**Small walking humanoid robot: product brief**

**Who and why**
- Our start-up sells robots to robotics teachers and research labs, who write their own walking and gesture software.
- Pilot users get the first units. We expect to change shapes between batches on their feedback.

**What it is**
- A desktop humanoid robot with 25 servo axes, enclosed and finished, with no loose wiring in view.

**What it must do**
- Walk, turn on the spot and squat on a level floor.
- Raise either arm overhead, turn and nod its head.
- Hold a pencil or another small object of up to 50 g in each hand.
- Run 15 minutes on a charge, at a mean draw of 45 W from 11.1 V.

**Size and mass**
- No taller than 550 mm with straight legs.
- No more than 2.5 kg ready to walk, so that one hand can catch it.

**Must fit**
- Our users' software runs on a BeagleBone Black: board 86.4 x 54.6 mm, four 3.2 mm holes in pairs 48.26 and 41.9 mm apart, 66 mm from pair to pair. Its network socket must be reachable with the robot closed.

**Use and safety**
- Indoors, dry, on tables and floors.
- It will fall over. A fall must not crush the battery.
- One control releases all joints while the computer stays on.
- The battery is changed without tools and charged outside the robot.
- A failed joint drive is replaced by the user with hand tools.

**Volume**
- 25 robots a year. Changes between batches must not wait for new tooling.

**Maker**
- A small-series machine builder with machining, sheet-metal, welding and assembly shops. Its suppliers cover printing, moulding, casting, forging, extrusion, springs, rubber, gears, finishing, circuit boards and catalogue parts.

**Design reasoning**

**1. What one leg has to hold**

A first estimate from drives and battery is 2.0 kg. The pieces add up to about 2.26 kg, so I size the loads at 22.2 N.

- Knee: the robot stands with thigh and shank 12° off upright. 22.2 N × 78 mm × sin 12° = 0.36 N m on one foot. I take 0.4.
- Hip roll: with the trunk upright on one leg, about 1.76 kg hangs beside the joint. Its centre is 65 mm from the roll axis, so 17.3 N × 65 mm = 1.12 N m. This is the worst joint.
- Ankle: the sole pad ends 50 mm ahead of the pitch axis and 29 mm beside the roll axis. The foot tips at 22.2 × 0.050 = 1.11 N m and 0.64 N m.
- Arm: about 270 g at half its 180 mm reach, plus 50 g at 153 mm, gives 0.31 N m at the shoulder.

**2. Closed servos as joints**

Separate motors, gearboxes and encoders for 25 axes would be a development of their own. Closed servos come from stock, and a user can swap one. Nine-gram micro servos throughout lose at once: they stall at 0.15 N m, under the knee's 0.4.

- Ten leg joints take AX-18A bus servos: 1.67 N m at stall, 0.33 N m lasting.
- Waist, hip yaws, shoulders and elbows take nine AX-12A: 1.39 and 0.28 N m.
- Head, wrists and grasp take six micro servos, 0.06 N m lasting. At 40 mm from the grasp axis that is 1.5 N of grip on rubber tape, for an object of 0.5 N.

The hip roll stays under stall but over its lasting torque. The pelvis leans 18° over the carrying foot, and the chest 12° further, to bring it down. I estimate 0.5 N m root mean square in walking, so (0.33/0.5)² allows walking about two fifths of the time. A larger servo would cure this, at the price of a wider, heavier hip. Whether bouts will do is for the buyer to say, so this stays open.

**3. Metal bones under a nylon skin**

Load-bearing nylon shells would save pieces. But nylon is about 40 times less stiff than aluminium. A 1.5 mm yoke cheek would need about 5 mm for equal stiffness, and each joint would grow from 44 to 51 mm over its cheeks. So 5052 sheet ties the main joints together: 1.0 mm inside thighs, ankles and upper arms, 2.5 mm for pelvis and foot plates, 1.5 mm elsewhere.

Most main joints share one pattern. One cheek is screwed to the servo's horn. The other turns on an acetal bush, 7.92 mm in an 8 mm hole, clamped on the back of the case. The servo's output bush then carries no overhung load.

**4. A hip that clears its twin**

Yaw comes first, then roll, then pitch. The roll servo lies on its side, tail inward, with its axis 53.5 mm from the robot's middle, 13.5 mm outboard of the leg. Putting the axis over the leg would cut its torque to about 0.9 N m. But the covers round the two tails, now 13.2 mm from the middle, would then meet.

The yaw joint has no second cheek: its yoke would have to pass in front of the servo, where the leg's wires hang and swing. On one leg the body tilts this joint with 17.3 N × 44 mm, about 0.8 N m. An acetal thrust ring, 32 mm across, takes that against the pelvis plate. It bears about 15 mm from the axis with some 50 N, and leaves about 35 N of pull on the horn. A leg servo at stall makes these 111 and 94 N; whether the horn holds must be tested before release. A shim picked at assembly keeps the play under 0.1 mm.

**5. Short legs, low ankles**

Thigh and shank are 78 mm each. In the thigh two servos stand tail to tail, 1 mm apart, tied by flat plates.

At the ankle, a roll servo under the upright pitch servo would put its axis at least 38.5 + 11.5 = 50 mm down. Standing it behind, tail up, makes that 27 mm, and brings the roll axis to 32 mm above the floor. The foot is 102 x 62 mm, which leaves 18 mm between the feet.

**6. Shoulders that turn 300°**

Shoulder pitch turns 300°, from 120° back to overhead. A second cheek would have to swing round the servo, through the chest, so the arm hangs on the horn alone. An aluminium spool stands between horn and yoke, and the arm's wires wind on its hub. Either end of the range takes at most 48 mm of a 53 mm loop. A lug on the spool meets a tooth on the chest 2° past each end, before the wires are taut.

At the wrist the palm tilts about a degree onto a ring under the forearm, which relieves the micro servo's spline.

**7. Wires across moving joints**

Slack loops would show and snag. At hip roll, hip pitch, knee, ankle pitch, shoulder roll and elbow, the lead lies as a coil round the idler boss, in the 3 mm between servo and cheek. It opens and closes like a clock spring, laced at one end and clamped at the other.

Six leg servos can draw 5 × 2.2 + 1.5 = 12.5 A. Each therefore has its own tap, spliced into a thick loom, so that no servo socket carries another's current.

**8. Battery in front, computer behind**

- A three-cell 1.3 Ah pack holds 14.4 Wh. Fifteen minutes at 45 W take 11.3 Wh.
- The pack sits on the chest under a latched cover, 2 mm clear of it.
- The computer rides in a backpack with its parts outward, so the network socket stands clear of the chest.
- One rocker cuts everything. A second cuts only the servo supply.

**Making 25 a year**

- Skeleton, 13 shapes: laser-cut 5052, bent at an inside radius of one thickness, anodised. Only the pelvis plate needs milled pockets.
- Shells, 31 shapes: sintered PA12, mostly 1.5 mm walls. Thirty-one moulds would freeze shapes that pilot users will change. Seats for pressed caps are machined, since their press is only 0.08 mm.
- Caps, bushes and thrust rings: turned acetal. Spools: turned and milled 6061.
- Soles: cut from rubber sheet.
- Hub board and header board: FR4.
- Bought: servos, computer, battery, camera, speakers, switches, screws, inserts, shims.

**Putting it together**

1. Build the pelvis round the waist and yaw servos.
2. Bolt a hip yoke to each yaw horn, over thrust ring and shim. Build each leg from the foot up and hang it in its yoke. Lace each coil with its joint at the tight end.
3. Close the pelvis shells over the looms.
4. Add the chest frame, its top and its back with the hub board.
5. Add arms, head and backpack.
6. Plug the leads in through the open front, then close it. Fit battery and cover.

For service, the joint caps prise off over the horn and idler screws.

**Check against the brief**

The model still lacks the changes named below: the shank's rear cover, the window lids, the neck sleeve, the plugs for the hand servos and, if they prove necessary, the larger hip roll servo, the stronger shoulder servos and the ribs in the battery cover.

- 25 servo axes: met, 19 bus and 6 micro servos.
- Walk, turn, squat: to be tested. Continuous walking is missed: the hip roll limits it to about two fifths of the time. Question to the buyer: will bouts do, or must the hip roll take the larger servo? That servo alone may not be enough: the waist too can pass its lasting torque in a step, so its root mean square in walking must be worked out first. A squat with the thighs more than 22° off upright takes the knees over their lasting torque (11.1 N × 78 mm × sin 22° = 0.32 N m), so it must be brief, which is also put to the buyer.
- Arms overhead, head turning and nodding: met by range, 180° forward at the shoulder, 80° each way in pan and 35° in tilt.
- 50 g a hand: within stall at every arm joint. An outstretched arm needs 0.31 N m against 1.39 at stall and 0.28 lasting, so it must rest. If the buyer wants it held out, the shoulders need the AX-18A, which has the same case and 0.33 lasting. Pencil grip to be tested.
- 15 minutes at 45 W, 11.1 V: to be tested; a new pack's 14.4 Wh suffice for 11.3, but not once a quarter is lost, so it must be replaced before then.
- Height: met, 490 mm of 550.
- Mass: about 2.26 kg of 2.5 estimated, to be weighed. The changes named here must be added first.
- Computer and network socket: met, with posts 48.26, 41.9 and 66 mm apart and the socket 1.1 mm behind the chest.
- No loose wiring in view: missed in part. The shank is open behind, and the laced loom can be seen in it. The head's leads show at the neck, between its tray and the skull. Servo taps show in the windows on the inner sides of thighs and ankles, and at the back of a raised upper arm; these windows need lids. Before release a sintered cover must close the back of the shank, which may cost some knee and ankle bend, and a cloth sleeve the neck, whose drag on the head's micro servos has to be tested.
- Fall: to be tested, once the bending of the battery cover's roof is worked out. If it passes the 2 mm over the pack, the roof needs ribs.
- Joint release: met, the second rocker cuts off all 25 drives. The robot then sinks, as it has no brakes, so a hand must hold it.
- Battery change and outside charging: met, by latches, hook-and-loop tape and a plug.
- Drive replacement: met for the head, and for the bus servos, though a joint's coil may have to be laced again, and a hip yaw's shim picked anew. Missed for the four hand servos, whose leads are spliced. Before release plugs must replace these splices, and room for them in the palm has to be found.
- Changes without tooling: met, no shell needs a mould, and a changed sole can be cut by hand until its die arrives.

Other weak spots: the shoulder pitch horn carries the arm overhung, and has to be tested in falls. In a step one arm is stretched out, which moves its centre 90 mm outward. The waist holds that, 2.65 N × 90 mm = 0.24 N m, on top of the chest's lean. Together they can pass its lasting 0.28. The pelvis plate is 0.95 mm thick under its pockets; its stress there with a hip roll at stall has to be worked out.

design.py (build123d, millimetres) builds the pieces and their assembly, and ends with product, the parts list, where each made piece names the folder of its shop programs. Its other words: bodies: what moves as one, the first standing still; joins: how the copies of a body hold; joints: a tree, each at 0 in the pose drawn; holds_by: the pair that keeps a setting, or hand, or load; flexible: thin and springy; cables: drawn only; order: each copy with the way it comes from, and how far; show: about six seconds of the product at work; yearly: how many are made in a year; spec: the ratings, loads, sizes and flows of such a product; drives: what moves each axis; tools: tool points with their payload; balances: it walks, flies, swims or balances. Part 1 of 4:

FILE: design.py
"""Small humanoid robot with 25 servo axes: an aluminium skeleton under sintered nylon shells.

The robot faces +y and its right hand is at +x. Each limb piece is built about the axis of its link, upright, as for the right side.
"""

import functools
import math
from collections import defaultdict

from build123d import *


# ---- Stock and clearances
SHEET = 1.5  # 5052 sheet of yokes and frames; bends have an inside radius of one thickness
THIN = 1.0  # 5052 sheet of plates that lie inside a shell
THICK = 2.5  # 5052 sheet of the pelvis and foot plates, which are tapped and carry the whole weight
WALL = 1.5  # shells
EDGE = 2.5  # blend on the edges of limb shells
RIM = 1.0  # blend on the edges of yoke covers
GAP = 0.3  # between a shell and what it hides
SLIP = 0.05  # each side of a servo that goes in between two faces
M2, M2_CLEAR, M2_SINK = 2.0, 2.4, 4.6  # thread, clearance hole, counterbore
M3, INSERT_D, INSERT_L = 3.0, 4.0, 4.0  # idler thread and its heat-set insert
SMALL_INSERT_D, SMALL_INSERT_L = 3.0, 3.0  # M2
INSERT_SEAT = SMALL_INSERT_L + 0.2  # thickness of a cover round its inserts
TAPPING_D, PILOT, TAPPING_CLEAR, TAPPING_L, PILOT_DEPTH = 2.2, 1.7, 2.5, 8.0, 7.0  # ST2.2 screws in nylon
COUNTERSINK = 4.4  # 90 degrees, for ISO 7046 M2
LOW_HEAD = {M2: (4.0, 0.6), M3: (6.0, 0.8)}  # diameter and height of low screw heads
TAPE = 2.0  # a closed pair of hook-and-loop strips
GROMMET_HOLE, GROMMET_BORE, GROMMET_D, GROMMET_LIP = 16.0, 12.0, 20.0, 2.0  # the bore passes a bus plug, 10.8 over its corners
CONTACT_GRIP = 0.05  # by which the springs of a socket close on its plug
LEAD_WAY = 1.8  # between a servo and the shell, where wires pass side by side

# ---- Bus servo, AX-12A and AX-18A case: output along z, tail toward -y
CASE, HEAD, TAIL = 16.0, 11.5, 38.5  # half width and thickness; axis to each end
HEAD_CUT, TAIL_CUT = 7.0, 2.0  # corners of the case
CROWN, CROWN_TOP, CROWN_END = 10.0, 17.5, 33.0  # raised middle of both faces
FLANGE, GROOVE = 5.5, 4.5  # flange thickness, and depth of the wire groove between the flanges
ROW, PITCH, TAIL_HOLE = 13.5, 8.0, (8.0, 36.0)
SOCKET, SOCKET_W, PLUG_TOP = (5.1, -20.0), 5.0, 15.5  # two Molex 5267 sockets, side by side in the idler face, filled to the top of their plugs
TAP_WAY = [(2.6, -20, 3), (8, -20, 3), (14.4, -17.2, 2.8), (14.4, -14.8, 2.8)]  # window in a shell from a socket to the edge of the flange; it lets air in too
HORN_D, HORN_FACE, HORN_CIRCLE, SHAFT_D = 22.0, 20.5, 16.0, 8.0
BOSS_D, BOSS_FACE = 10.0, 19.5  # idler boss with its M3 thread
HORN_HOLE = HORN_CIRCLE / 2 * math.sqrt(0.5)
FLANGE_HOLES = [(s * ROW, -PITCH * k) for s in (-1, 1) for k in range(1, 5)] + [(s * TAIL_HOLE[0], -TAIL_HOLE[1]) for s in (-1, 1)]

# ---- Micro servo, 9 g: the underside of its ears is z = 0, its long end is at -x
MICRO_L, MICRO_W, MICRO_NOSE = 22.8, 12.2, 6.1
MICRO_UP, MICRO_DOWN, MICRO_COLLAR = 6.8, 15.9, 4.0
EAR_L, EAR_T, EAR_PITCH = 32.3, 2.5, 27.8
SPLINE_D, MICRO_HORN, MICRO_HORN_T, MICRO_HORN_HOLE = 4.8, 15.0, 2.5, 7.0
MICRO_MID = MICRO_NOSE - MICRO_L / 2
EAR_HOLES = (MICRO_MID - EAR_PITCH / 2, MICRO_MID + EAR_PITCH / 2)
MICRO_FAR, MICRO_PLAY = MICRO_L - MICRO_NOSE, 0.3
EAR_NEAR, EAR_FAR = EAR_L / 2 + MICRO_MID, EAR_L / 2 - MICRO_MID
LEAD_Z = 4 - MICRO_DOWN
MICRO_SHIFT, MICRO_NOTCH = 0.6, (0.8, 4.6)  # it goes in so far toward its long end, while its 1.3 x 3.9 lead passes a notch of this depth and width
EAR_SCREW_D, EAR_PILOT, EAR_HOLE_D = 1.6, 1.3, 2.0  # thread-forming; 0.9 of nylon is left between each screw and the seat

# ---- What every main joint shares
GRIP = CASE + SLIP  # inner face of a bracket or pad on the flanges
ROOM = CROWN_TOP + GRIP - CASE + 0.25  # inner face of a shell
SKIN = ROOM + WALL
CHEEK, HUB = HORN_FACE + SHEET, 12.0  # outer face and end radius of a yoke's cheek
COVER_IN, COVER = CHEEK + 0.2, 24.0
IDLER_BORE, IDLER_PLAY, IDLER_FLANGE, IDLER_FLANGE_T = 8.0, 0.08, 11.0, 1.0
IDLER_END_PLAY = 0.4
IDLER_L, IDLER_HOLE, IDLER_LEAD = CHEEK + IDLER_END_PLAY - BOSS_FACE, 3.2, 0.3
HORN_WAY = HORN_D + 1  # opening in a shell
CAP_D, CAP_TOP, CAP_H = 24.0, 17.5, 2.0
CAP_RIM, CAP_PRY = 0.6, 0.25  # a blade goes under the chamfer of the rim
CAP_SEAT, CAP_SPIGOT, PRESS, CAP_WELL = 21.0, 1.5, 0.08, (20.0, 0.5)  # the seat is reamed; the well takes the screw heads
CAP_LAND, CAP_BEAD, CAP_RAMP, CAP_LEAD = 0.6, 0.1, 0.2, (0.25, 0.6)  # a bead on the spigot stands behind the land of the seat
PAD_H, PAD_FLANK = 1.5, 4.0  # raised panels with sloping flanks

# ---- A lead crosses a main joint as a coil round the idler boss, in the 3 mm between the servo's crown and the cheek, and opens and closes like a clock spring.
# One end is laced to the cheek; a saddle in the shell clamps the other on a corner of the servo's head. Nothing slides through a hole
COIL_W, COIL_R, COIL_FLOOR, COIL_SEAT = 19.0, 19.0, GRIP + WALL, GRIP + 1.0  # its middle; the radius and floor of its room; the seat of a screw in that floor
LACE_D, LACE_PITCH, LACE_SLOT = 1.8, 7.0, 9.0  # a pair of holes for lacing tape; the slot by which a lead passes a bend
SADDLE_W, SADDLE_AT, SLEEVE = 8.0, (8.0, 13.0), 0.3  # its width; from the servo's middle; what is left of the braided sleeve under it
LOOM_D, ARM_LOOM_D, HAND_LEAD_D = 1.5, 1.1, 1.0  # their cores
TAP_WALL = 0.8  # left of a shell over a socket that has no window
LACES = {"hip roll": (17.0, 140), "hip pitch": (19.0, 90), "knee": (19.0, -72), "ankle pitch": (19.0, 80), "shoulder roll": (17.5, 180), "elbow": (17.0, -70)}  # radius and angle on the cheek

# ---- From axis to axis
WAIST_UP, CHEST_Y = 52.0, -14.0  # waist to the shoulder line, which lies behind the legs
YAW_X, ROLL_OUT, ROLL_DOWN = 33.0, 20.5, 45.5  # hip yaw from the middle; hip roll from the yaw servo
YAW_DOWN = 20.5
LEG_IN, PITCH_DOWN = 13.5, 44.5  # hip roll to hip pitch
THIGH, SHANK = 78.0, 78.0
ANKLE_DOWN, ANKLE_BACK = TAIL - HEAD, 39.5  # ankle pitch to the middle of the roll servo
SOLE_DOWN = 32.0
SHOULDER_X, SHOULDER_REACH = 103.0, 22.5
SPOOL_L, SPOOL_D, SPOOL_BORE, SPOOL_NOTCH = 4.5, 35.0, 10.0, 6.0  # between the shoulder's horn and its yoke
SHOULDER_SERVO_X = SHOULDER_X - SHOULDER_REACH - SHEET - SPOOL_L - HORN_FACE
ELBOW_Y, ELBOW_DOWN, ELBOW_REACH = 21.5, 71.0, 21.0
WRIST_Y = -8.0
GRASP_X, GRASP_DOWN = 12.5, 19.5
PAN_UP, TILT_UP = 38.5, 21.0

# Outlines run anticlockwise round arcs (u, v, radius): radius 0 is a sharp corner, a negative radius a hollow.
# ---- Foot
FOOT_W, HEEL, TOE, FOOT_R, FOOT_RIM = 31.0, -50.0, 52.0, 5.0, -21.0
SOLE_T, SOLE_INSET = 1.0, 2.0
PLATE_TOP = -SOLE_DOWN + SOLE_T + THICK
HEEL_DIP = [(-33, -20), (-27, -35.5, -15), (0, 1, 30), (27, -35.5, -15), (33, -20), (0, 0)]
# The toe pulls the rear cheek up by 29 N on one foot, and by 51 N at the servo's stall: 64 and 112 MPa at the rear screws, of 193.
FOOT_YOKE_W, FOOT_YOKE_HEEL, FOOT_YOKE_KNEE = 8.0, 15.0, -45.0  # half widths of the cheeks and the heel; where the heel bends up
FOOT_YOKE_TAPER, FOOT_YOKE_FLARE = (-36.0, -25.0), (2.0, 8.0)  # where the heel narrows: along the foot, and up the leaning part
FOOT_YOKE_SCREWS = [(s * x, y) for s in (-1, 1) for x, y in ((4.5, -26), (9, -40))]
FOOT_RIM_SCREWS = [(x, y) for x in (-15, 15) for y in (-26, 11)]
FOOT_WINDOWS = [(5, 24, 15, 29), (4, 25, 33, 46), (7, 23, -10, 7), (16, 25, -44, -31)]  # from x to x and y to y on each side

# ---- Ankle block
ANKLE_REAR, ANKLE_FRONT, ANKLE_NOSE = -65.5, 20.0, 8.0
ANKLE_TOP, ANKLE_BOTTOM = HEAD + GAP + WALL, -TAIL - GAP - WALL
ANKLE_RING, ANKLE_HOLE_D, ANKLE_HOLE_Y = 21.0, 6.0, 4.5
ANKLE_ARM_HOLES = [(-ROW, -k * PITCH) for k in (2, 3, 4)]  # their screws bear on the metal
ANKLE_PAD, ANKLE_FAN = 1.2, [(0, 0), (26, 1), (26, 16), (-22, 16)]  # under the rear cover's flush screws; where the loom swings past the side
ANKLE_WEB_HOLES = [(s * ROW, PITCH * k - ANKLE_DOWN) for s in (-1, 1) for k in (3, 4)]

# ---- Shank and thigh
SHANK_SIDE = [(0, 0, 20), (-54, -36, -40), (0, -SHANK, 21), (-11, -36, 40)]
SHANK_FRONT = (-60.0, -12.0)  # height of the front wall
SHANK_WEB_Y, SHANK_WEB, SHANK_HOLE_D = 17.0, (-58.0, -33.0), 15.0
SHANK_LIP, SHANK_LIP_ANGLE, SHANK_SCREW_X = 8.0, 40.0, 13.0
SHANK_SLOT = (34.0, 9.0)  # in each cheek
THIGH_R, THIGH_OVAL, THIGH_HOLE_D = 20.0, (55.0, 27.0), 7.5
THIGH_DISH, THIGH_DISH_DEPTH = (37.0, 9.0), 0.6  # in the top of the oval
THIGH_FAN = [(-22, -12.5), (22, -12.5), (22, 22), (-22, 22)]  # where the loom swings past the inner side
THIGH_HOLES = [(s * ROW, z) for s in (-1, 1) for z in (-3 * PITCH, 3 * PITCH - THIGH)]

# ---- Hip
HIP_WEB, HIP_FLOOR = -CASE - 2.2, -19.0  # top of the hip bracket's web, with the loom over it; lower edge of the covers
HIP_TAB = 9.0  # width of each tab of the hip bracket
HIP_SKIN, HIP_ROOF = SKIN + SHEET - THIN, 17.4
HIP_FANS = [(0, 0), (6.5, -16.5), (0, 0, 17.5), (0, 18)], [(0, 0), (3.5, 25), (-27.5, 25), (-27.5, 9.5)]  # in front, for the coil and its laced end; the roll servo's heat leaves there
HIP_TAIL_R, HIP_HOLE, HIP_HOLE_D = 5.5, (-37.0, 8.0), 3.5  # upper edge of the inner cover, which passes under the yoke's web; the hole in that edge
THRUST_D, THRUST_BORE, THRUST_PLAY = 32.0, 22.2, 0.05  # ring round the yaw horn
SHIM_BORE, SHIM_T = 22.1, 0.3  # DIN 988, 22 x 32; one of 0.1 to 0.5 is picked at assembly, so that the play is under 0.1
HIP_YOKE_WEB = ROLL_DOWN - HORN_FACE - SHEET
HIP_YOKE_X, HIP_EAR_SCREWS = (-30.5, -8.5), [(-2, -7), (-2, 7)]
YAW_LEAD_R, YAW_LACE_Z = 19.6, 18.0  # the loom passes the yoke's bend so far in front of the yaw axis, and is laced under it
HIP_PLATE = [(-31.5, -10.5, 6), (0, 0, 18), (1, 19.5, 4), (-34.5, 20.5, 3)]
HIP_PAD = [(-27, -5, 8), (-6, -8.5, 5), (-3, 13, 5), (-30, 13, 5)]
HIP_PAD_HOLLOW = 14.0
HIP_COVER_SCREWS = {"outer": [(-PITCH, ROW), (-PITCH, ROW)], "inner": [(-4 * PITCH, -ROW), (-3 * PITCH, ROW)]}  # in front and behind

# ---- Pelvis, about the waist axis
PELVIS_W, PELVIS_BACK, PELVIS_FRONT, PELVIS_TOP, PELVIS_BOTTOM, PELVIS_R = 51.5, -40.6, 13.4, 2.0, -40.5, 3.0
PELVIS_PAD = [(-38, -24.5, 10), (38, -24.5, 10), (43, -5.5, 5), (-43, -5.5, 5)]
PELVIS_PAD_HOLLOW, PELVIS_PAD_H = (7.0, 28.5), 2.0  # height of its centre, radius
PELVIS_VENT = (29.0, -9.0, 6.0)
PELVIS_PLATE_TOP = -YAW_DOWN - CASE
YAW_HOLES = [(ROW, -2 * PITCH), (ROW, -4 * PITCH), (-ROW, -2 * PITCH), (-TAIL_HOLE[0], -TAIL_HOLE[1])]  # outward from each yaw axis
WAIST_FOOT, WAIST_FOOT_END, WAIST_SCREW_X, PELVIS_SCREW_X = 22.0, 24.5, 11.5, 4.0  # feet of the waist brackets, from the middle of the servo
TONGUE_R = 19.0
CROWN_POCKET = (CROWN + 0.6, -CROWN_END - 0.6, HEAD - 0.5, 1.5)  # in the pelvis plate, under each yaw servo's crown: half width, from, to, corner
CROWN_DEPTH = CROWN_TOP - CASE + SLIP
YAW_SWING, YAW_NOTCH = 48.0, 7.0  # the plate is notched at each end of the loom's swing
POD_BOTTOM, POD_TOP = (18.5, 1.0, 25.0, 11.5), (7.5, 6.0, 16.5, 4.0)  # in front of each yaw servo, where its loom swings: half width, from, to, corner
POD_SADDLE = (-10.0, -6.0)  # heights between which the pod clamps the loom on the servo's head

# ---- Chest, about the middle of the shoulder line
CHEST_W, CHEST_BACK, CHEST_TOP, CHEST_R = SHOULDER_SERVO_X + SPOOL_L + HIP_SKIN, -30.0, 21.0, 3.0
CHEST_BOTTOM = -38.6
CHEST_FRONT = CHEEK + WALL
FRAME_Z, FRAME_WINDOW = (-36.0, 18.5), (41.0, -29.5, 10.0)
CHEST_SCREWS, LUG_SCREWS = [(x, -26.0) for x in (-44.3, 44.3)], (17.0, 14.3)  # under the backpack and the battery cover
FRAME_WAY = (47.5, 62.5, -31.0, -15.5)  # on each side, for the wires of the battery socket and the switches
ARM_TIE = (-26.5, -14.0)  # eye in the chest's side to which the arm's wires are tied
HUMP_BASE, HUMP_TOP, HUMP_Z = (70.0, -17.0, 22.0), (56.0, -9.0, 19.0), 28.0  # half width, back, front
COLLAR_BASE, COLLAR_TOP, COLLAR_Z = (25.5, 22.0), (20.0, 17.0), (29.0, 37.5)
PACK_W, PACK_Z, PACK_BACK, PACK_R = 46.0, (-29.5, 30.5), -47.0, 5.0
PACK_FRONT = -CHEST_FRONT - TAPE
PACK_SLOT = (-24.0, 34.0, -34.0)  # over the computer's header
PACK_THIN = 0.9  # the lid's wall along the edges of the computer and the cape
COMPUTER, COMPUTER_T, POST_FLOOR = (86.4, 54.6), 1.6, 1.0
COMPUTER_X, COMPUTER_Y, COMPUTER_Z = -1.0, -29.5, 2.0  # middle of its underside; its parts face the lid, so that its sockets stand clear of the chest
COMPUTER_HOLES = [(-28.6, -24.13), (-28.6, 24.13), (37.4, -20.95), (37.4, 20.95)]  # the BeagleBone's pattern
NETWORK, JACK, USB_HOST = (-5.5, 10.5, 14.5), (-20.0, -11.0, 12.5), (-15.5, -2.0, 9.0)  # sockets: from, to, and height over the underside
UNDER_SOCKETS = [((-43.2, -34.0), (12.5, 20.5), 4.0), ((35.7, 43.2), (-5.7, 1.3), 3.0)]  # mini USB and micro HDMI: along, across, and height under the underside
HEADER_X, HEADER_Y, HEADER_H = 4.4, 24.13, 10.0  # middle of the BeagleBone's headers P8 and P9; P9 lies beside the jack
HEADER_PITCH, HEADER_PLUG, HEADER_PINS = 2.54, (58.4, 5.0, 2.5), (56.5, 3.2, 6.0)  # 2 x 23 pins, the whole of P9
CAPE, CAPE_R = (-29.6, 29.6, -6.0, 6.0), 1.0  # about the header; it fills the room between two posts of the lid, so that it goes on in one place only
CAPE_WIRES, CAPE_WIRE_Y = (3, 18), -4.6  # its sixteen wires are soldered in beside these columns of the header, outside the computer's edge
USB_HEAD, USB_NOSE = (3.6, 14.0, 8.0), (9.0, 12.0, 4.5)  # USB type A
PACK_WAY, PACK_LACE = (-2, 30, -28, -22.5, 1), (7.0, -20.0)  # passes the backpack's leads and their plugs; where they are laced to the tray
BATTERY, BATTERY_Z = (75.0, 22.0, 35.0), -12.5
BATTERY_Y, BATTERY_ROOM = CHEST_FRONT + TAPE, 2.0  # its back; free between its face and the cover
BAY_X, BAY_H, BAY_ROOF = (-48.5, 67.0), 23.3, 2.0  # ends, half height and roof of the battery cover; the plug lies beside the pack
RAIL_H, LATCH_W, LATCH_CATCH, LATCH_L, LATCH_BITE = 5.0, 12.0, 14.5, 19.5, 0.8  # heights over the chest's face
XT30, XT30_NOSE, XT30_GRIP, XT30_AT = (10.2, 5.2, 10.0), (8.8, 3.8, 5.5), 6.0, (55.0, 33.0, -11.0)  # the mouth of the battery socket looks up
CONSOLE_X, CONSOLE_Y = (-67.2, -48.8), 44.0  # lower than the battery cover, which takes a fall
SWITCHES = {"main": BATTERY_Z + 10, "servo": BATTERY_Z - 10}
WINDOW_MID = (FRAME_WINDOW[1] + FRAME_WINDOW[2]) / 2
TAPE_SIZE, TAPE_X = (20.0, 25.0), 27.0
BOARD, BOARD_T, BOARD_R, BOARD_Y, BOARD_HOLE = (75.0, 37.0), 1.6, 2.0, -16.5, 2.4
BOARD_HOLES, BOARD_POSTS = [(x, y) for x in (-34.5, 34.5) for y in (-15, 15)], [(0, -5.5), (0, 5.5)]  # the posts take the push on the supply's plug
HUB_PLUGS = {  # on the board, whose x points to the robot's left; all stand inboard of the shoulder servos, open to the front
    "battery": (0, 0), "trunk": (0, -14.5), "host": (0, 14), "left leg": (19, -14.5), "right leg": (-19, -14.5), "left arm": (9.8, -5.3), "right arm": (-22.8, -5.8),
    "left hand": (19.2, 5.5), "right hand": (-13.3, 5.5), "pan": (-15, 14.5), "tilt": (15, 14.5), "servo switch": (-25, 14.5), "main switch": (25, 0.3), "speakers": (25, 14.5),
}

# ---- Arm
SHOULDER_SIDE = [(0, -2.5, 22.5), (-22, 18, 2), (-22, -8, 2)]
SHOULDER_TOP, SHOULDER_ROOF, SHOULDER_WEB = 20.0, -13.0, 11.0
SHOULDER_EAR_SCREWS = [(-8, 14.5), (8, 14.5)]
SHOULDER_SLOT = (12.5, 8.0)  # through the yoke's bend, behind the spool's notch: from the axis, and width
SHOULDER_PITCH, STOP_SPARE = (-120, 180), 2.0  # the controller's range; two degrees past each end, the spool's lug meets a tooth on the chest
SPOOL_HUB, SPOOL_GUARD = 1.8, 0.9  # length of the hub; thickness of the disc that keeps the wires off the tooth
STOP_R, STOP_LUG, STOP_CORNER = 14.5, 9.0, 1.5  # floor of the rebate in which the tooth runs; the lug round the notch; their corner
ARM_FAN = [(-22, -4), (22, -4), (22, 22), (-22, 22)]  # where the leads swing past the rear of the shoulder
ELBOW_COIL_R, ELBOW_FAN = 16.5, [(0, 0), (2, -22), (22, -22), (22, 22), (15, 22)]  # on the inner side
ELBOW_TAB, ELBOW_LOBE = (-6.5, 1.5, -51.5), (9.0, -15.0, 3.5)  # gap for the tap in the arm bracket's lower tabs: from, to, top; lobe for the lace on the elbow yoke
ARM_END = -ELBOW_DOWN - ROOM
ARM_NOSE, ARM_BROW = ELBOW_Y + HEAD + LEAD_WAY + WALL, CASE + LEAD_WAY + WALL - ELBOW_DOWN
ARM_SIDE = [(3 - SKIN, 10, 3), (-SKIN - 30, -23, -30), (-18.7, -48, 3), (-21.8, -55.5, -3), (-15.8, ARM_END + 3, 3),
            (ARM_NOSE - 9, ARM_END + 9, 9), (ARM_NOSE - 9, ARM_BROW - 9, 9), (SKIN + 2, ARM_BROW + 2, -2), (SKIN - 3, 10, 3)]
ARM_SEAM, ARM_OVAL, ARM_OVAL_Z = 14.0, (47.0, 23.0), -35.0
ARM_CAP_PAD, ARM_CAP_ANGLE = (27.0, 27.0), 35.0  # on the round of the shoulder; it turns with the arm, so that the arm can rise
ARM_WEB = -46.0
ELBOW_HOLES = [(ELBOW_Y - k * PITCH, ROW - ELBOW_DOWN) for k in (2, 4)]
FOREARM_SIDE = [(0, 0, 17), (-35, -11, 3), (-35, -21, 3), (9, -18, 6)]
FOREARM_SCREW = (13.0, -14.0)
WRIST_RING, WRIST_PLAY = (20.0, 25.0), 0.2  # under the forearm; the palm tilts onto it by one degree, and it takes the bending off the spline
WRIST_WAY = (4.5, 4.0, 9.0)  # fan in front of the wrist's axis in which the hand's wires swing: distance, and half widths behind and in front

# ---- Hand: the palm about the wrist horn, the fingers about their own axis
PALM_IN, PALM_OUT, PALM_TOP, PALM_BOTTOM, PALM_W = -9.0, 23.5, -4.0, -33.0, 23.0
FINGER_IN, FINGER_W, FINGER_ROOT = PALM_W + 1, 27.5, -14.3
FINGER_SIDE = [(0, 0, 12), (-25, -29, -15), (-16, -57, 8.5), (3.5, -33, 8)]
FINGER_PAD = [(3, -18, 2.5), (-2.5, -18, 2.5), (-17, -31, -12), (-16, -57, 3.8), (3, -33, 3.5)]
FINGER_GROOVE, FINGER_WALL, FINGERS = (2.6, 1.0), 2.0, 4
THUMB = [(-7, -31, 3), (-10.5, -43.5, 3), (-5.6, -58.2, 1.5), (-3.5, -44, -2), (-4.5, -31, 2.5)]
THUMB_Y = (9.0, 21.0)
RUBBER_W, RUBBER_T = 10.0, 1.0  # grip tape inside the fingers and round the tip of the thumb; shut, the crook behind the tip is 5.5 wide
FINGER_RUBBER, THUMB_RUBBER = (-53.0, -26.0), (-57.0, -38.0)  # heights at which it ends

# ---- Neck, about the pan horn; head, about the tilt axis
NECK_W, NECK_H, NECK_R = 16.0, 8.0, 3.0
HEAD_IN, HEAD_OUT, TEMPLE_OUT, HEAD_FACE = 18.5, 26.0, 28.0, 30.5
SKULL_AT, SKULL_R, TEMPLE_R = (4.0, 11.5), 24.0, 25.5
SKULL_BEVEL, TEMPLE_STEP = (3.0, 0.6), 2.5  # at each side of the skull; height at which the temple ends behind the ear
SKULL_MOUTH = [(-40, -5.7), (-40, -40), (40, -40), (40, -0.5)]
FIN = [(-12, 52.5, 1), (-21, 40, -14), (-9.5, 30.5), (4, 20), (23, 23), (-7, 22, 29)]
FIN_T, FIN_PITCH = 3.6, 8.4
EAR_R, EAR_TOP_R = 17.5, 13.5
EAR_WELL, CLIP_L, CLIP_W, CLIP_T = 24.0, 3.9, 4.0, 1.0
BARB, BARB_RAMP, BARB_LEAD = 0.45, 0.2, 1.4  # the steep ramp holds against a finger, and lets a blade prise the disc off
SPEAKER_D, SPEAKER_T = 16.0, 3.0
CAMERA, CAMERA_Y, LENS_D, CAMERA_SCREW_X = (20.0, 14.0), 25.5, 8.0, 7.5
HEAD_SCREW_X = -14.5

# ---- Rocker switch 15 x 10.5
SWITCH_RIM, SWITCH_CUT, SWITCH_DEPTH, SWITCH_TILT, SWITCH_TABS = (15.0, 10.5, 1.5), (13.5, 8.5), 10.5, 11.0, 5.0

X, Y, Z = Vector(1, 0, 0), Vector(0, 1, 0), Vector(0, 0, 1)
SIDE, BACK, TOP = Plane.YZ, Plane.XZ, Plane.XY  # sketches in (y, z), (x, z) and (x, y); BACK looks toward -y
BOTH = (-1, 1)
CUT, ON_END, HANGING = Mode.SUBTRACT, (Align.CENTER, Align.CENTER, Align.MIN), (Align.CENTER, Align.CENTER, Align.MAX)


# ======== Features that the pieces share
def outline(plane, arcs, inset=0.0):
    """A sketch of arcs joined by their common tangents."""
    arcs = [(Vector(a[0], a[1]), a[2] - inset if a[2:] and a[2] else 0) for a in arcs]
    normals = [math.atan2((b - a).Y, (b - a).X) - math.acos((r - s) / (b - a).length) for (a, r), (b, s) in zip(arcs, arcs[1:] + arcs[:1])]
    on = lambda arc, angle: arc[0] + Vector(math.cos(angle), math.sin(angle)) * arc[1]
    with BuildSketch(plane) as sketch:
        with BuildLine():
            for k, arc in enumerate(arcs):
                start, end, way = normals[k - 1], normals[k], math.copysign(1, arc[1])
                if arc[1]:
                    ThreePointArc(on(arc, start), on(arc, start + way * (way * (end - start) % math.tau) / 2), on(arc, end))
                Line(on(arc, end), on(arcs[(k + 1) % len(arcs)], end))
        make_face()
    return sketch.sketch


def panel(u0, u1, v0, v1, r):
    """The arcs of a rectangle with round corners."""
    return [(u0 + r, v0 + r, r), (u1 - r, v0 + r, r), (u1 - r, v1 - r, r), (u0 + r, v1 - r, r)]


def polar(r, angle, at=(0, 0)):
    return (at[0] + r * math.cos(math.radians(angle)), at[1] + r * math.sin(math.radians(angle)))


def oval(length, width, v):
    return [(0, v + s * (length - width) / 2, width / 2) for s in BOTH]


def plate(plane, arcs, start, end, inset=0.0, mode=Mode.ADD):
    """Extrudes an outline between two distances from its plane."""
    extrude(outline(plane.offset(start), arcs, inset), amount=end - start, dir=plane.z_dir, mode=mode)


def block(x, y, z, mode=Mode.ADD):
    """A box between two values of each coordinate."""
    with Locations([(sum(x) / 2, sum(y) / 2, sum(z) / 2)]):
        Box(abs(x[1] - x[0]), abs(y[1] - y[0]), abs(z[1] - z[0]), mode=mode)


def pins(plane, spots, d, start, end, mode=Mode.ADD):
    """Round bosses at spots of a plane, between two distances from it."""
    with Locations(plane.offset(min(start, end))), Locations(*spots):
        Cylinder(d / 2, abs(end - start), align=ON_END, mode=mode)


def holes(plane, spots, d, start, end):
    pins(plane, spots, d, start, end, CUT)


def raised(plane, arcs, face, height=PAD_H, flank=PAD_FLANK):
    """A raised panel with sloping flanks on the face at that distance from the plane."""
    loft([outline(plane.offset(face), arcs), outline(plane.offset(face + math.copysign(height, face)), arcs, flank)], ruled=True)


def bend(centre, first, second, length, sheet=SHEET):
    """A bend about an axis through centre, from the flat on its side first to the flat on its side second."""
    axis = first.cross(second).normalized()
    section = outline(Plane(centre, x_dir=axis, z_dir=axis.cross(first)), panel(-length / 2, length / 2, sheet, 2 * sheet, 0))
    revolve(section, Axis(centre, axis), first.get_angle(second))


def horn_spots(u=0.0, v=0.0):
    return [(u + a * HORN_HOLE, v + b * HORN_HOLE) for a in BOTH for b in BOTH]


def cheek_holes(plane, u, v, start, end):
    """Each cheek takes either a horn (four M2 on a 16 circle) or the idler bush."""
    holes(plane, horn_spots(u, v), M2_CLEAR, start, end)
    holes(plane, [(u, v)], IDLER_BORE, start, end)


def sunk_holes(plane, spots, seat, outside):
    """Screw holes through one wall thickness above a seat, counterbored from outside."""
    way = math.copysign(1, outside - seat)
    holes(plane, spots, M2_CLEAR, seat - way, outside + way)
    holes(plane, spots, M2_SINK, seat + way * WALL, outside + way)


def countersunk(plane, spots, face, way):
    """Holes through a sheet or pad for flush screws whose heads lie in face and look along way, 1 or -1."""
    holes(plane, spots, M2_CLEAR, face, face - way * SHEET)
    with Locations(plane.offset(face - way * COUNTERSINK / 4)), Locations(*spots):
        Cone(*(COUNTERSINK / 2, 0)[::-way], COUNTERSINK / 2, mode=CUT)


def cap_seats(plane, spots, faces=(-COVER, COVER), depth=COVER - CHEEK):
    """A short land in each face, and behind it a relief for the bead of the cap."""
    r, relief = CAP_SEAT / 2, 3 * CAP_BEAD
    section = [(0, 0), (r, 0), (r, CAP_LAND), (r + relief, CAP_LAND + relief), (r + relief, depth), (0, depth)]
    for face in faces:
        inward = plane.z_dir * -math.copysign(1, face)
        for spot in spots:
            at = plane.from_local_coords((*spot, face))
            revolve(outline(Plane(at, x_dir=plane.x_dir, z_dir=plane.x_dir.cross(inward)), section), Axis(at, inward), mode=CUT)


def tap_way(at, idler, groove, head, out=CHEEK):
    """The window over one socket of the servo at that place, whose idler, wire groove and head look those ways; with out, a recess."""
    plane = Plane(at, x_dir=groove, z_dir=groove.cross(head))
    way = plane.z_dir.dot(idler)
    plate(plane, TAP_WAY, way * CASE, way * out, mode=CUT)


def lacing(plane, spot, heading, start, end):
    """A hole on each side of a lead that runs over that spot at that angle."""
    holes(plane, [polar(s * LACE_PITCH / 2, heading + 90, spot) for s in BOTH], LACE_D, start, end)


def coil_lacing(plane, joint, start, end, at=(0, 0)):
    lacing(plane, polar(*LACES[joint], at), LACES[joint][1], start, end)


def coil_room(plane, side, fan, seats=(), r=COIL_R):
    """Lowers one side of a shell round the plane's origin, over the coil and the fan in which its laced end swings, and sinks the screws there."""
    holes(plane, [(0, 0)], 2 * r, side * COIL_FLOOR, side * CHEEK)
    plate(plane, fan, side * COIL_FLOOR, side * CHEEK, mode=CUT)
    if seats:
        holes(plane, seats, M2_SINK, side * COIL_SEAT, side * CHEEK)


def saddle(at, idler, side, head, core):
    """Taken from a shell's room, so that it stands over that corner of the servo's head and clamps a lead there."""
    corner = Plane(Vector(at) + side * (CASE - HEAD_CUT / 2) + head * (HEAD - HEAD_CUT / 2), x_dir=side + head, z_dir=idler)
    plate(corner, panel(core + SLEEVE, SADDLE_W, -SADDLE_W / 2, SADDLE_W / 2, 0), *SADDLE_AT, mode=CUT)


def micro_seat(ears):
    """The pocket, lead notch and pilot holes under a micro servo whose ears lie on that plane."""
    w, (deep, wide) = MICRO_W / 2 + MICRO_PLAY, MICRO_NOTCH
    plate(ears, panel(-MICRO_FAR - MICRO_SHIFT - 0.2, MICRO_NOSE + MICRO_PLAY, -w, w, 0), -MICRO_DOWN - MICRO_PLAY, 0, mode=CUT)
    plate(ears, panel(0, MICRO_NOSE + deep, -wide / 2, wide / 2, 0.5), -MICRO_DOWN - MICRO_PLAY, 0, mode=CUT)
    holes(ears, [(x, 0) for x in EAR_HOLES], EAR_PILOT, -PILOT_DEPTH, 0)


def end_edges(part, axis):
    """The outer edges of the two faces that lie furthest apart along an axis."""
    faces = part.faces().filter_by(axis).group_by(axis)
    return [edge for face in faces[0] + faces[-1] for edge in face.outer_wire().edges()]


def slab(plane, arcs, half, blend, inset=0.0):
    """An outline extruded both ways with blended edges: the skin of a shell or, with an inset, its room."""
    with BuildPart() as body:
        plate(plane, arcs, inset - half, half - inset, inset)
        fillet(end_edges(body, Axis((0, 0, 0), plane.z_dir)), max(blend - inset, 0.9))
    return body.part


def mirrored(piece):
    with BuildPart() as other:
        mirror(piece, about=Plane.YZ)
    return other.part


# ======== Bought units
def make_servo_case():
    half = [(CASE - TAIL_CUT, -TAIL), (CASE, TAIL_CUT - TAIL), (CASE, HEAD - HEAD_CUT), (CASE - HEAD_CUT, HEAD)]
    with BuildPart() as case:
        plate(TOP, half + [(-u, v) for u, v in reversed(half)], -CASE, CASE)
        chamfer(end_edges(case, Axis.Z), 0.7)
        plate(TOP, [(-CROWN, -CROWN_END), (CROWN, -CROWN_END), (CROWN, HEAD - 3), (CROWN - 2, HEAD - 1), (2 - CROWN, HEAD - 1), (-CROWN, HEAD - 3)], -CROWN_TOP, CROWN_TOP)
        holes(TOP, [(0, 0)], HORN_D + 0.8, CASE, CROWN_TOP)
        holes(TOP, [(0, 0)], SHAFT_D + 0.06, CASE - FLANGE, CASE)
        pins(TOP, [(0, 0)], BOSS_D, -BOSS_FACE, -CASE)
        holes(TOP, [(0, 0)], M3, -BOSS_FACE, 6 - BOSS_FACE)
        for s in BOTH:
            block((s * (CASE - GROOVE), s * CASE), (-TAIL, 0), (FLANGE - CASE, CASE - FLANGE), CUT)
            block((0, 2 * s * SOCKET[0]), (SOCKET[1] - SOCKET_W / 2, SOCKET[1] + SOCKET_W / 2), (-CROWN_TOP, -PLUG_TOP), CUT)
            holes(TOP, FLANGE_HOLES, M2, s * (CASE - FLANGE), s * CASE)
    return case.part


def make_servo_horn():
    with BuildPart() as horn:
        pins(TOP, [(0, 0)], SHAFT_D, CASE - FLANGE, CASE + GAP)
        pins(TOP, [(0, 0)], HORN_D, CASE + GAP, HORN_FACE)
        holes(TOP, horn_spots(), M2, CASE, HORN_FACE)
        holes(TOP, [(0, 0)], 6, HORN_FACE - 1, HORN_FACE)  # over the horn's own screw
    return horn.part


def make_micro_servo_case():
    with BuildPart() as case:
        plate(TOP, panel(-MICRO_FAR, MICRO_NOSE, -MICRO_W / 2, MICRO_W / 2, 0.6), -MICRO_DOWN, MICRO_UP)
        plate(TOP, panel(-EAR_FAR, EAR_NEAR, -MICRO_W / 2, MICRO_W / 2, 1), 0, EAR_T)
        holes(TOP, [(x, 0) for x in EAR_HOLES], EAR_HOLE_D, 0, EAR_T)
        pins(TOP, [(0, 0)], 11.6, MICRO_UP, MICRO_UP + MICRO_COLLAR)
        pins(TOP, [(-6.6, 0)], 5.6, MICRO_UP, MICRO_UP + MICRO_COLLAR)
        holes(TOP, [(0, 0)], SPLINE_D + 0.06, MICRO_UP, MICRO_UP + MICRO_COLLAR)
        block((MICRO_NOSE - 1.5, MICRO_NOSE), (-2, 2), (LEAD_Z - 1.2, LEAD_Z + 1.2), CUT)  # the lead comes out here
    return case.part


def make_micro_servo_horn():
    """The splined output with a two-armed aluminium horn, tapped M2, which lies along y."""
    with BuildPart() as horn:
        pins(TOP, [(0, 0)], SPLINE_D, MICRO_UP, MICRO_HORN)
        pins(TOP, [(0, 0)], 7, MICRO_UP + MICRO_COLLAR + 0.5, MICRO_HORN)
        plate(TOP, [(0, -MICRO_HORN_HOLE, 2.3), (0, 0, 3.6), (0, MICRO_HORN_HOLE, 2.3), (0, 0, 3.6)], MICRO_HORN - MICRO_HORN_T, MICRO_HORN)
        holes(TOP, [(0, s * MICRO_HORN_HOLE) for s in BOTH], M2, MICRO_HORN - MICRO_HORN_T, MICRO_HORN)
    return horn.part


def make_low_screw(d, length):
    head, high = LOW_HEAD[d]
    with BuildPart() as screw:
        revolve(outline(BACK, [(0, -length), (0.38 * d, -length), (d / 2, 0.12 * d - length), (d / 2, 0), (head / 2, 0), (head / 2, high - 0.2), (head / 2 - 0.3, high), (0, high)]), Axis.Z)
        with Locations((0, 0, high)):
            Box(0.9 * d, 0.22 * d, high, mode=CUT)
            Box(0.22 * d, 0.9 * d, high, mode=CUT)
    return screw.part


def make_countersunk_screw(length):
    """ISO 7046 M2; z = 0 is the top of its head."""
    with BuildPart() as screw:
        revolve(outline(BACK, [(0, -length), (0.76, -length), (1, 0.24 - length), (1, -1.2), (1.9, -0.3), (1.9, 0), (0, 0)]), Axis.Z)
        Box(1.9, 0.45, 2, mode=CUT)
        Box(0.45, 1.9, 2, mode=CUT)
    return screw.part


def make_tapping_screw(d, length):
    """Pan head."""
    head, high = 0.95 * d, 0.83 * d
    with BuildPart() as screw:
        revolve(outline(BACK, [(0, -length), (0.1 * d, -length), (d / 2, 0.8 * d - length), (d / 2, 0), (head, 0), (head, 0.48 * d), (0.65 * d, high), (0, high)]), Axis.Z)
        with Locations((0, 0, high)):
            Box(d, 0.22 * d, high, mode=CUT)
            Box(0.22 * d, d, high, mode=CUT)
    return screw.part


def make_insert(thread, d, length):
    with BuildPart() as insert:
        pins(TOP, [(0, 0)], d, -length, 0)
        holes(TOP, [(0, 0)], thread, -length, 0)
    return insert.part


def make_shim():
    with BuildPart() as shim:
        pins(TOP, [(0, 0)], THRUST_D, 0, SHIM_T)
        holes(TOP, [(0, 0)], SHIM_BORE, 0, SHIM_T)
    return shim.part


def make_grommet(sheet):
    """The sheet lies below z = 0."""
    with BuildPart() as grommet:
        pins(TOP, [(0, 0)], GROMMET_D, 0, GROMMET_LIP)
        pins(TOP, [(0, 0)], GROMMET_D, -sheet - GROMMET_LIP, -sheet)
        fillet(grommet.edges().filter_by(GeomType.CIRCLE), 0.4 * GROMMET_LIP)
        pins(TOP, [(0, 0)], GROMMET_HOLE, -sheet, 0)
        holes(TOP, [(0, 0)], GROMMET_BORE, -sheet - GROMMET_LIP, GROMMET_LIP)
    return grommet.part


USB_MOUTH = (COMPUTER[0] / 2, sum(USB_HOST[:2]) / 2, (COMPUTER_T + USB_HOST[2]) / 2)
HEADER_MOUTH = (HEADER_X, -HEADER_Y, HEADER_H)


def make_computer():
    """Single-board computer BeagleBone Black, 86.4 x 54.6, its parts toward +z."""
    w, h = (v / 2 for v in COMPUTER)
    with BuildPart() as board:
        plate(TOP, [(6.4 - w, 6.4 - h, 6.4), (w - 12.7, 12.7 - h, 12.7), (w - 12.7, h - 12.7, 12.7), (6.4 - w, h - 6.4, 6.4)], 0, COMPUTER_T)
        holes(TOP, COMPUTER_HOLES, 3.2, 0, COMPUTER_T)
        block((-w, 21 - w), NETWORK[:2], (COMPUTER_T, NETWORK[2]))
        block((-w, 14 - w), JACK[:2], (COMPUTER_T, JACK[2]))
        block((w - 14, w), USB_HOST[:2], (COMPUTER_T, USB_HOST[2]))
        for along, across, height in UNDER_SOCKETS:
            block(along, across, (-height, 0))
        block((-4, 11), (-7.5, 7.5), (COMPUTER_T, 3))  # processor
        for s in BOTH:
            block((HEADER_X - HEADER_PLUG[0] / 2, HEADER_X + HEADER_PLUG[0] / 2), (s * (HEADER_Y - 2.5), s * (HEADER_Y + 2.5)), (COMPUTER_T, HEADER_H))
        with Locations(USB_MOUTH):
            Box(*USB_NOSE, align=(Align.MAX, Align.CENTER, Align.CENTER), mode=CUT)
        with Locations(HEADER_MOUTH):
            Box(*HEADER_PINS, align=HANGING, mode=CUT)
    return board.part


def make_usb_plug():
    """Its flat head lies in the end wall of the backpack, and its lead leaves sideways."""
    with BuildPart() as plug:
        Box(*USB_HEAD, align=(Align.MIN, Align.CENTER, Align.CENTER))
        Box(*USB_NOSE[:2], USB_NOSE[2] + CONTACT_GRIP, align=(Align.MAX, Align.CENTER, Align.CENTER))
    return plug.part


def make_plug(body, nose):
    with BuildPart() as plug:
        Box(*body, align=ON_END)
        Box(nose[0], nose[1] + CONTACT_GRIP, nose[2], align=HANGING)
    return plug.part


def make_battery_socket():
    with BuildPart() as socket:
        Box(*XT30, align=HANGING)
        Box(*XT30_NOSE, align=HANGING, mode=CUT)
    return socket.part


def make_battery():
    with BuildPart() as pack:
        Box(*BATTERY)
        fillet(pack.edges().filter_by(Axis.X), 3)
    return pack.part


def make_tape():
    with BuildPart() as tape:
        Box(*TAPE_SIZE, TAPE, align=ON_END)
    return tape.part


def make_camera():
    """Board camera looking along +z; its two tapped posts end at z = 0."""
    with BuildPart() as camera:
        plate(TOP, panel(-CAMERA[0] / 2, CAMERA[0] / 2, -CAMERA[1] / 2, CAMERA[1] / 2, 1), -5.5, -4.5)
        block((-4.5, 4.5), (-4.5, 4.5), (-4.5, -1))
        pins(TOP, [(0, 0)], LENS_D, -1, 3)
        holes(TOP, [(0, 0)], LENS_D - 3, 2.5, 3)
        pins(TOP, [(s * CAMERA_SCREW_X, 0) for s in BOTH], 4, -4.5, 0)
        holes(TOP, [(s * CAMERA_SCREW_X, 0) for s in BOTH], M2, -4.5, 0)
    return camera.part


def make_speaker():
    with BuildPart() as speaker:
        pins(TOP, [(0, 0)], SPEAKER_D, -SPEAKER_T / 2, 0)
        pins(TOP, [(0, 0)], 0.6 * SPEAKER_D, -SPEAKER_T, 0)
        holes(TOP, [(0, 0)], SPEAKER_D - 3, -0.4, 0)
    return speaker.part


def make_switch_housing():
    length, width, rim = SWITCH_RIM
    end = SWITCH_CUT[0] / 2 - 0.2
    with BuildPart() as housing:
        plate(TOP, panel(-length / 2, length / 2, -width / 2, width / 2, 1), 0, rim)
        with Locations((0, 0, -SWITCH_DEPTH / 2)):
            Box(SWITCH_CUT[0] - 0.3, SWITCH_CUT[1] - 0.3, SWITCH_DEPTH)
        plate(BACK, [(end, -WALL), (-end, -WALL), (-end - 0.75, -2.4), (-end, -7), (end, -7), (end + 0.75, -2.4)], -1.9, 1.9)  # snap wedges
        with Locations((0, 0, -4)):
            Box(SWITCH_CUT[0] - 2.3, SWITCH_CUT[1] - 1.7, length, align=ON_END, mode=CUT)
        holes(BACK, [(0, rim / 2)], 1.3, 0.4 - SWITCH_CUT[1] / 2, SWITCH_CUT[1] / 2 - 0.4)
        with Locations((0, 0, -SWITCH_DEPTH - 3), (SWITCH_TABS, 0, -SWITCH_DEPTH - 3)):
            Box(0.8, 2.8, 6)  # push-on tabs
    return housing.part


def make_switch_rocker():
    r, rise = SWITCH_CUT[0] / 2 - 1.3, math.tan(math.radians(SWITCH_TILT))
    with BuildPart() as rocker:
        with BuildSketch(BACK):
            Circle(r)
            Polygon((0, 1), (-r, 1 + r * rise), (-r, -2), (r, -2), (r, 1 + r * rise), align=None, mode=Mode.INTERSECT)
        extrude(amount=SWITCH_CUT[1] / 2 - 1, both=True)
        pins(BACK, [(0, 0)], 1.2, 0.45 - SWITCH_CUT[1] / 2, SWITCH_CUT[1] / 2 - 0.45)
    return rocker.part


# ======== Pieces that every joint uses
def make_idler_bush():
    """Clamped on the servo's boss by an M3 screw; the yoke turns on it"""
    with BuildPart() as bush:
        pins(TOP, [(0, 0)], IDLER_BORE - IDLER_PLAY, 0, IDLER_L)
        chamfer(bush.edges().sort_by(Axis.Z)[0], IDLER_LEAD)
        pins(TOP, [(0, 0)], IDLER_FLANGE, IDLER_L, IDLER_L + IDLER_FLANGE_T)
        holes(TOP, [(0, 0)], IDLER_HOLE, 0, IDLER_L + IDLER_FLANGE_T)
    return bush.part


def cap_section():
    """Radius and height, from the end of the spigot over its bead to the rim."""
    spigot, bead = (CAP_SEAT + PRESS) / 2, CAP_SEAT / 2 + CAP_BEAD
    return [(bead - CAP_LEAD[0], -CAP_SPIGOT), (bead, CAP_LEAD[1] - CAP_SPIGOT), (bead, -CAP_LAND - CAP_RAMP), (spigot, -CAP_LAND), (spigot, 0), (CAP_D / 2 - CAP_PRY, 0), (CAP_D / 2, CAP_PRY)]


def make_joint_cap():
    """Hides the horn screws or the idler; z = 0 lies on the cover."""
    well, floor = CAP_WELL
    with BuildPart() as cap:
        revolve(outline(BACK, [(0, -CAP_SPIGOT), *cap_section(), (CAP_D / 2, CAP_RIM), (CAP_TOP / 2, CAP_H), (0, CAP_H)]), Axis.Z)
        holes(TOP, [(0, 0)], well, -CAP_SPIGOT, floor)
    return cap.part


# ======== Foot
SOLE = panel(-FOOT_W, FOOT_W, HEEL, TOE, FOOT_R)


def make_sole_pad():
    with BuildPart() as pad:
        plate(TOP, SOLE, -SOLE_DOWN, SOLE_T - SOLE_DOWN, SOLE_INSET)
    return pad.part


def make_foot_plate():
    with BuildPart() as foot:
        plate(TOP, SOLE, PLATE_TOP - THICK, PLATE_TOP, SOLE_INSET)
        holes(TOP, FOOT_YOKE_SCREWS + FOOT_RIM_SCREWS, M2, -SOLE_DOWN, 0)
        for x0, x1, y0, y1 in FOOT_WINDOWS:
            for s in BOTH:
                plate(TOP, panel(*sorted((s * x0, s * x1)), y0, y1, 4), -SOLE_DOWN, 0, mode=CUT)
    return foot.part


def foot_yoke_base(front, more=0.0):
    """The outline of the yoke on the foot plate, grown by more."""
    half = [(FOOT_YOKE_HEEL + more, FOOT_YOKE_KNEE), (FOOT_YOKE_HEEL + more, FOOT_YOKE_TAPER[0] + more), (FOOT_YOKE_W + more, FOOT_YOKE_TAPER[1] + more), (FOOT_YOKE_W + more, front)]
    return half + [(-x, y) for x, y in reversed(half)]


def make_foot_rim():
    deck, way, slope = PLATE_TOP + WALL, FOOT_YOKE_HEEL + GAP, FOOT_YOKE_KNEE - 2 * SHEET * (math.sqrt(2) - 1) - GAP
    with BuildPart() as rim:
        plate(TOP, SOLE, PLATE_TOP - THICK, FOOT_RIM)
        chamfer(rim.faces().sort_by(Axis.Z)[-1].edges(), 0.8)
        plate(TOP, SOLE, deck, FOOT_RIM, SOLE_INSET, CUT)
        plate(TOP, SOLE, -SOLE_DOWN, PLATE_TOP, SOLE_INSET - GAP, CUT)
        plate(BACK, HEEL_DIP, -HEEL - FOOT_R, -HEEL, mode=CUT)
        plate(TOP, foot_yoke_base(CHEEK - ANKLE_BACK + GAP, GAP), -SOLE_DOWN, 0, mode=CUT)
        plate(SIDE, [(slope, PLATE_TOP), (FOOT_YOKE_KNEE, PLATE_TOP), (FOOT_YOKE_KNEE, FOOT_RIM), (slope + PLATE_TOP - FOOT_RIM, FOOT_RIM)], -way, way, mode=CUT)
        holes(TOP, FOOT_RIM_SCREWS, M2_CLEAR, -SOLE_DOWN, 0)
    return rim.part

def make_foot_yoke():
    """Wide at the heel, where it is bent most; the rear cheek leans back, and narrows to roll inside the ankle cover"""
    w, heel, level = FOOT_YOKE_W, FOOT_YOKE_HEEL, PLATE_TOP + 2 * SHEET
    front, rear = HORN_FACE - ANKLE_BACK - SHEET, SHEET - HORN_FACE - ANKLE_BACK
    knee, lean = level + FOOT_YOKE_KNEE - rear, (-Y - Z).normalized()
    half = [(heel, 0), (heel, FOOT_YOKE_FLARE[0]), (w, FOOT_YOKE_FLARE[1]), (w, (knee - level) * math.sqrt(2))]
    with BuildPart() as yoke:
        plate(TOP, foot_yoke_base(front), PLATE_TOP, PLATE_TOP + SHEET)
        bend((0, front, level), -Z, Y, 2 * w)
        bend((0, FOOT_YOKE_KNEE, level), -Z, lean, 2 * heel)
        plate(Plane((0, FOOT_YOKE_KNEE, level), x_dir=X, z_dir=lean), half + [(-u, v) for u, v in reversed(half)], SHEET, 2 * SHEET)
        bend((0, rear, knee), lean, -Y, 2 * w)
        for inner, foot in ((-front - 2 * SHEET, level), (SHEET - rear, knee)):
            plate(BACK, panel(-w, w, foot, 0, 0), inner, inner + SHEET)
            pins(BACK, [(0, 0)], 2 * HUB - 1, inner, inner + SHEET)
        cheek_holes(BACK, 0, 0, 0, -ANKLE_REAR)
        holes(TOP, FOOT_YOKE_SCREWS, M2_CLEAR, PLATE_TOP, level)
    return yoke.part


# ======== Ankle block
def make_ankle_bracket():
    """Wraps the roll servo from behind and reaches forward to the pitch servo"""
    face, low, notch, end = -ANKLE_BACK - CASE, -PITCH, CROWN + GAP, ANKLE_ARM_HOLES[-1][1] - 1.5
    with BuildPart() as bracket:
        block((THIN - GRIP, GRIP - THIN), (face - THIN, face), (low, HEAD))
        block((-notch, notch), (face - THIN, face), (low, CROWN_END + GAP - ANKLE_DOWN), CUT)
        holes(BACK, ANKLE_WEB_HOLES, M2_CLEAR, -face, THIN - face)
        for s in BOTH:
            bend((s * (GRIP - THIN), face + THIN, (low + HEAD) / 2), -Y, s * X, HEAD - low, THIN)
            plate(SIDE, [(face + THIN, HEAD), (face + THIN, low), (face + 9, low), (-18, end, 2), (-notch - 2, end, 2), (-notch - 2, -7, 2), (-21, HEAD - 2, 2)], s * GRIP, s * (GRIP + THIN))
        plate(SIDE, panel(-44, -19, -4, 5, 3), -ROOM, ROOM, mode=CUT)  # the bus lead passes here
        holes(SIDE, [(-ROW, -PITCH), *ANKLE_ARM_HOLES], M2_CLEAR, -ROOM, ROOM)
    return bracket.part


@functools.cache
def ankle_skin():
    """A hood over both servos, open below."""
    arcs = [(ANKLE_REAR + 3, ANKLE_BOTTOM - 9, 3), (ANKLE_FRONT - 3, ANKLE_BOTTOM - 9, 3), (ANKLE_FRONT - ANKLE_NOSE, ANKLE_TOP - ANKLE_NOSE, ANKLE_NOSE), (ANKLE_REAR + 3, ANKLE_TOP - 3, 3)]
    with BuildPart() as skin:
        add(slab(SIDE, arcs, SKIN, EDGE))
        with BuildPart(mode=CUT):
            add(slab(SIDE, arcs, SKIN, EDGE, WALL))
            for s in BOTH:
                saddle((0, 0, 0), s * X, Y, Z, LOOM_D)
        split(bisect_by=TOP.offset(ANKLE_BOTTOM))
    return skin.part


def make_ankle_cover():
    with BuildPart() as cover:
        add(ankle_skin())
        split(bisect_by=BACK)
        with Locations(BACK.offset(-ANKLE_REAR)), Locations((0, -ANKLE_DOWN)):
            Cone(ANKLE_RING / 2, ANKLE_RING / 2 - 2, PAD_H, align=ON_END)
        for s in BOTH:
            coil_room(SIDE, s, ANKLE_FAN)
            plate(SIDE, [(-ROW, -PITCH, 3.5), (-COIL_R - 1, -PITCH, 3.5)], s * (GRIP + THIN), s * (GRIP + THIN + ANKLE_PAD))
            countersunk(SIDE, [(-ROW, -PITCH)], s * (GRIP + THIN + ANKLE_PAD), s)
    return cover.part


def make_ankle_front_cover():
    with BuildPart() as cover:
        add(ankle_skin())
        split(bisect_by=BACK, keep=Keep.BOTTOM)
        holes(TOP, [(0, ANKLE_HOLE_Y)], ANKLE_HOLE_D, HEAD, ANKLE_TOP)
        for s in BOTH:
            block((s * GRIP, s * ROOM), (CROWN + GAP, ANKLE_FRONT - 1), (-PITCH - 3.5, -PITCH + 2.5))
            holes(SIDE, [(ROW, -PITCH)], M2_CLEAR, s * GRIP, s * SKIN)
            coil_room(SIDE, s, ANKLE_FAN, [(ROW, -PITCH)])
            tap_way((0, 0, 0), s * X, Y, Z)
    return cover.part


# ======== Shank and thigh
SHANK_MID = sum(SHANK_WEB) / 2
SHANK_SCREWS = [(s * SHANK_SCREW_X, SHANK_MID) for s in BOTH]


def make_shank_channel():
    low, high = SHANK_WEB
    root, flat, lip = SHANK_WEB_Y - SHEET, HORN_FACE - SHEET, high + 2
    tip = Vector(0, -math.cos(math.radians(SHANK_LIP_ANGLE)), math.sin(math.radians(SHANK_LIP_ANGLE)))
    with BuildPart() as channel:
        block((-flat, flat), (SHANK_WEB_Y, SHANK_WEB_Y + SHEET), SHANK_WEB)
        block((1 - flat, flat - 1), (SHANK_WEB_Y, SHANK_WEB_Y + SHEET), (high, lip))
        bend((0, SHANK_WEB_Y + 2 * SHEET, lip), -Y, tip, 2 * flat - 2)
        plate(Plane((0, SHANK_WEB_Y + 2 * SHEET, lip), x_dir=X, z_dir=tip), panel(1 - flat, flat - 1, 0, SHANK_LIP, 0), SHEET, 2 * SHEET)
        for s in BOTH:
            bend((s * flat, root, SHANK_MID), Y, s * X, high - low)
            plate(SIDE, [(0, 0, HUB), (0, -SHANK, HUB), (root - 3, low - 4), (root - 3, low), (root, low), (root, high), (root - 3, high), (root - 3, high + 4)], s * HORN_FACE, s * CHEEK)
        plate(SIDE, oval(*SHANK_SLOT, -SHANK / 2), -CHEEK, CHEEK, mode=CUT)
        for joint, z in (("knee", 0), ("ankle pitch", -SHANK)):
            cheek_holes(SIDE, 0, z, -CHEEK, CHEEK)
            coil_lacing(SIDE, joint, -CHEEK, CHEEK, (0, z))
        holes(BACK, [(0, SHANK_MID)], SHANK_HOLE_D, -COVER, 0)
        holes(BACK, SHANK_SCREWS, TAPPING_CLEAR, -COVER, 0)
    return channel.part


def make_shank_cover():
    seat = SHANK_WEB_Y + SHEET
    with BuildPart() as cover:
        add(slab(SIDE, SHANK_SIDE, COVER, RIM))
        plate(SIDE, SHANK_SIDE, -COVER_IN, COVER_IN, WALL, CUT)
        for y, z in (((-40, 10), (-120, 40)), ((0, 40), (SHANK_FRONT[1], 40)), ((0, 40), (-120, SHANK_FRONT[0]))):
            block((-COVER_IN, COVER_IN), y, z, CUT)
        pins(BACK, SHANK_SCREWS, 7.5, -seat, -seat - 8.8)
        holes(BACK, SHANK_SCREWS, PILOT, -seat, -seat - PILOT_DEPTH - GAP)
        cap_seats(SIDE, [(0, 0), (0, -SHANK)])
    return cover.part


def make_thigh_plate():
    """Ties the hip pitch and knee servos tail to tail"""
    ends, notch = (3 * PITCH - THIGH - 3.5, 3.5 - 3 * PITCH), CROWN + GAP
    with BuildPart() as tie:
        plate(SIDE, panel(-CASE - 0.5, CASE + 0.5, *ends, 2), 0, THIN)
        for z in ((-CROWN_END - GAP, 0), (-THIGH, CROWN_END + GAP - THIGH)):
            plate(SIDE, panel(-notch, notch, *z, 0.5), 0, THIN, mode=CUT)
        holes(SIDE, THIGH_HOLES, M2_CLEAR, 0, THIN)
    return tie.part


def make_thigh_shell():
    """The rear half of the right thigh; turned over, it is each of the other three, with its windows and the rooms of its coils toward the other leg."""
    arcs, axes = [(0, 0, THIGH_R), (0, -THIGH, THIGH_R)], [(0, 0), (0, -THIGH)]
    with BuildPart() as shell:
        add(slab(SIDE, arcs, SKIN, EDGE))
        with BuildPart(mode=CUT):
            add(slab(SIDE, arcs, SKIN, EDGE, WALL))
            saddle((0, 0, 0), -X, -Y, Z, LOOM_D)
            saddle((0, 0, -THIGH), -X, -Y, -Z, LOOM_D)
        holes(TOP, [(0, 0)], THIGH_HOLE_D, -THIGH - 30, 30)
        holes(SIDE, axes, HORN_WAY, -SKIN, SKIN)
        split(bisect_by=BACK)
        raised(BACK, oval(*THIGH_OVAL, -THIGH / 2), THIGH_R, flank=5)
        dish = oval(*THIGH_DISH, -THIGH / 2)
        loft([outline(BACK.offset(THIGH_R + PAD_H), dish), outline(BACK.offset(THIGH_R + PAD_H - THIGH_DISH_DEPTH), dish, 2 * THIGH_DISH_DEPTH)], ruled=True, mode=CUT)
        tap_way((0, 0, 0), -X, -Y, Z)
        tap_way((0, 0, -THIGH), -X, -Y, -Z)
        for s in BOTH:
            for z in (-PITCH, PITCH - THIGH):
                plate(SIDE, panel(1 - THIGH_R, -CROWN - GAP, z - 3.2, z + 3.2, 1.5), s * GRIP, s * (ROOM + GAP))
                sunk_holes(SIDE, [(-ROW, z)], s * GRIP, s * SKIN)
        coil_room(SIDE, -1, THIGH_FAN, [(-ROW, -PITCH)])
        coil_room(Plane((0, 0, -THIGH), x_dir=Y, z_dir=-X), 1, THIGH_FAN, [(-ROW, -PITCH)])
    return shell.part


# ======== Hip
HIP_TAB_HOLES = [(-PITCH, -ROW), (-3 * PITCH, -ROW)]
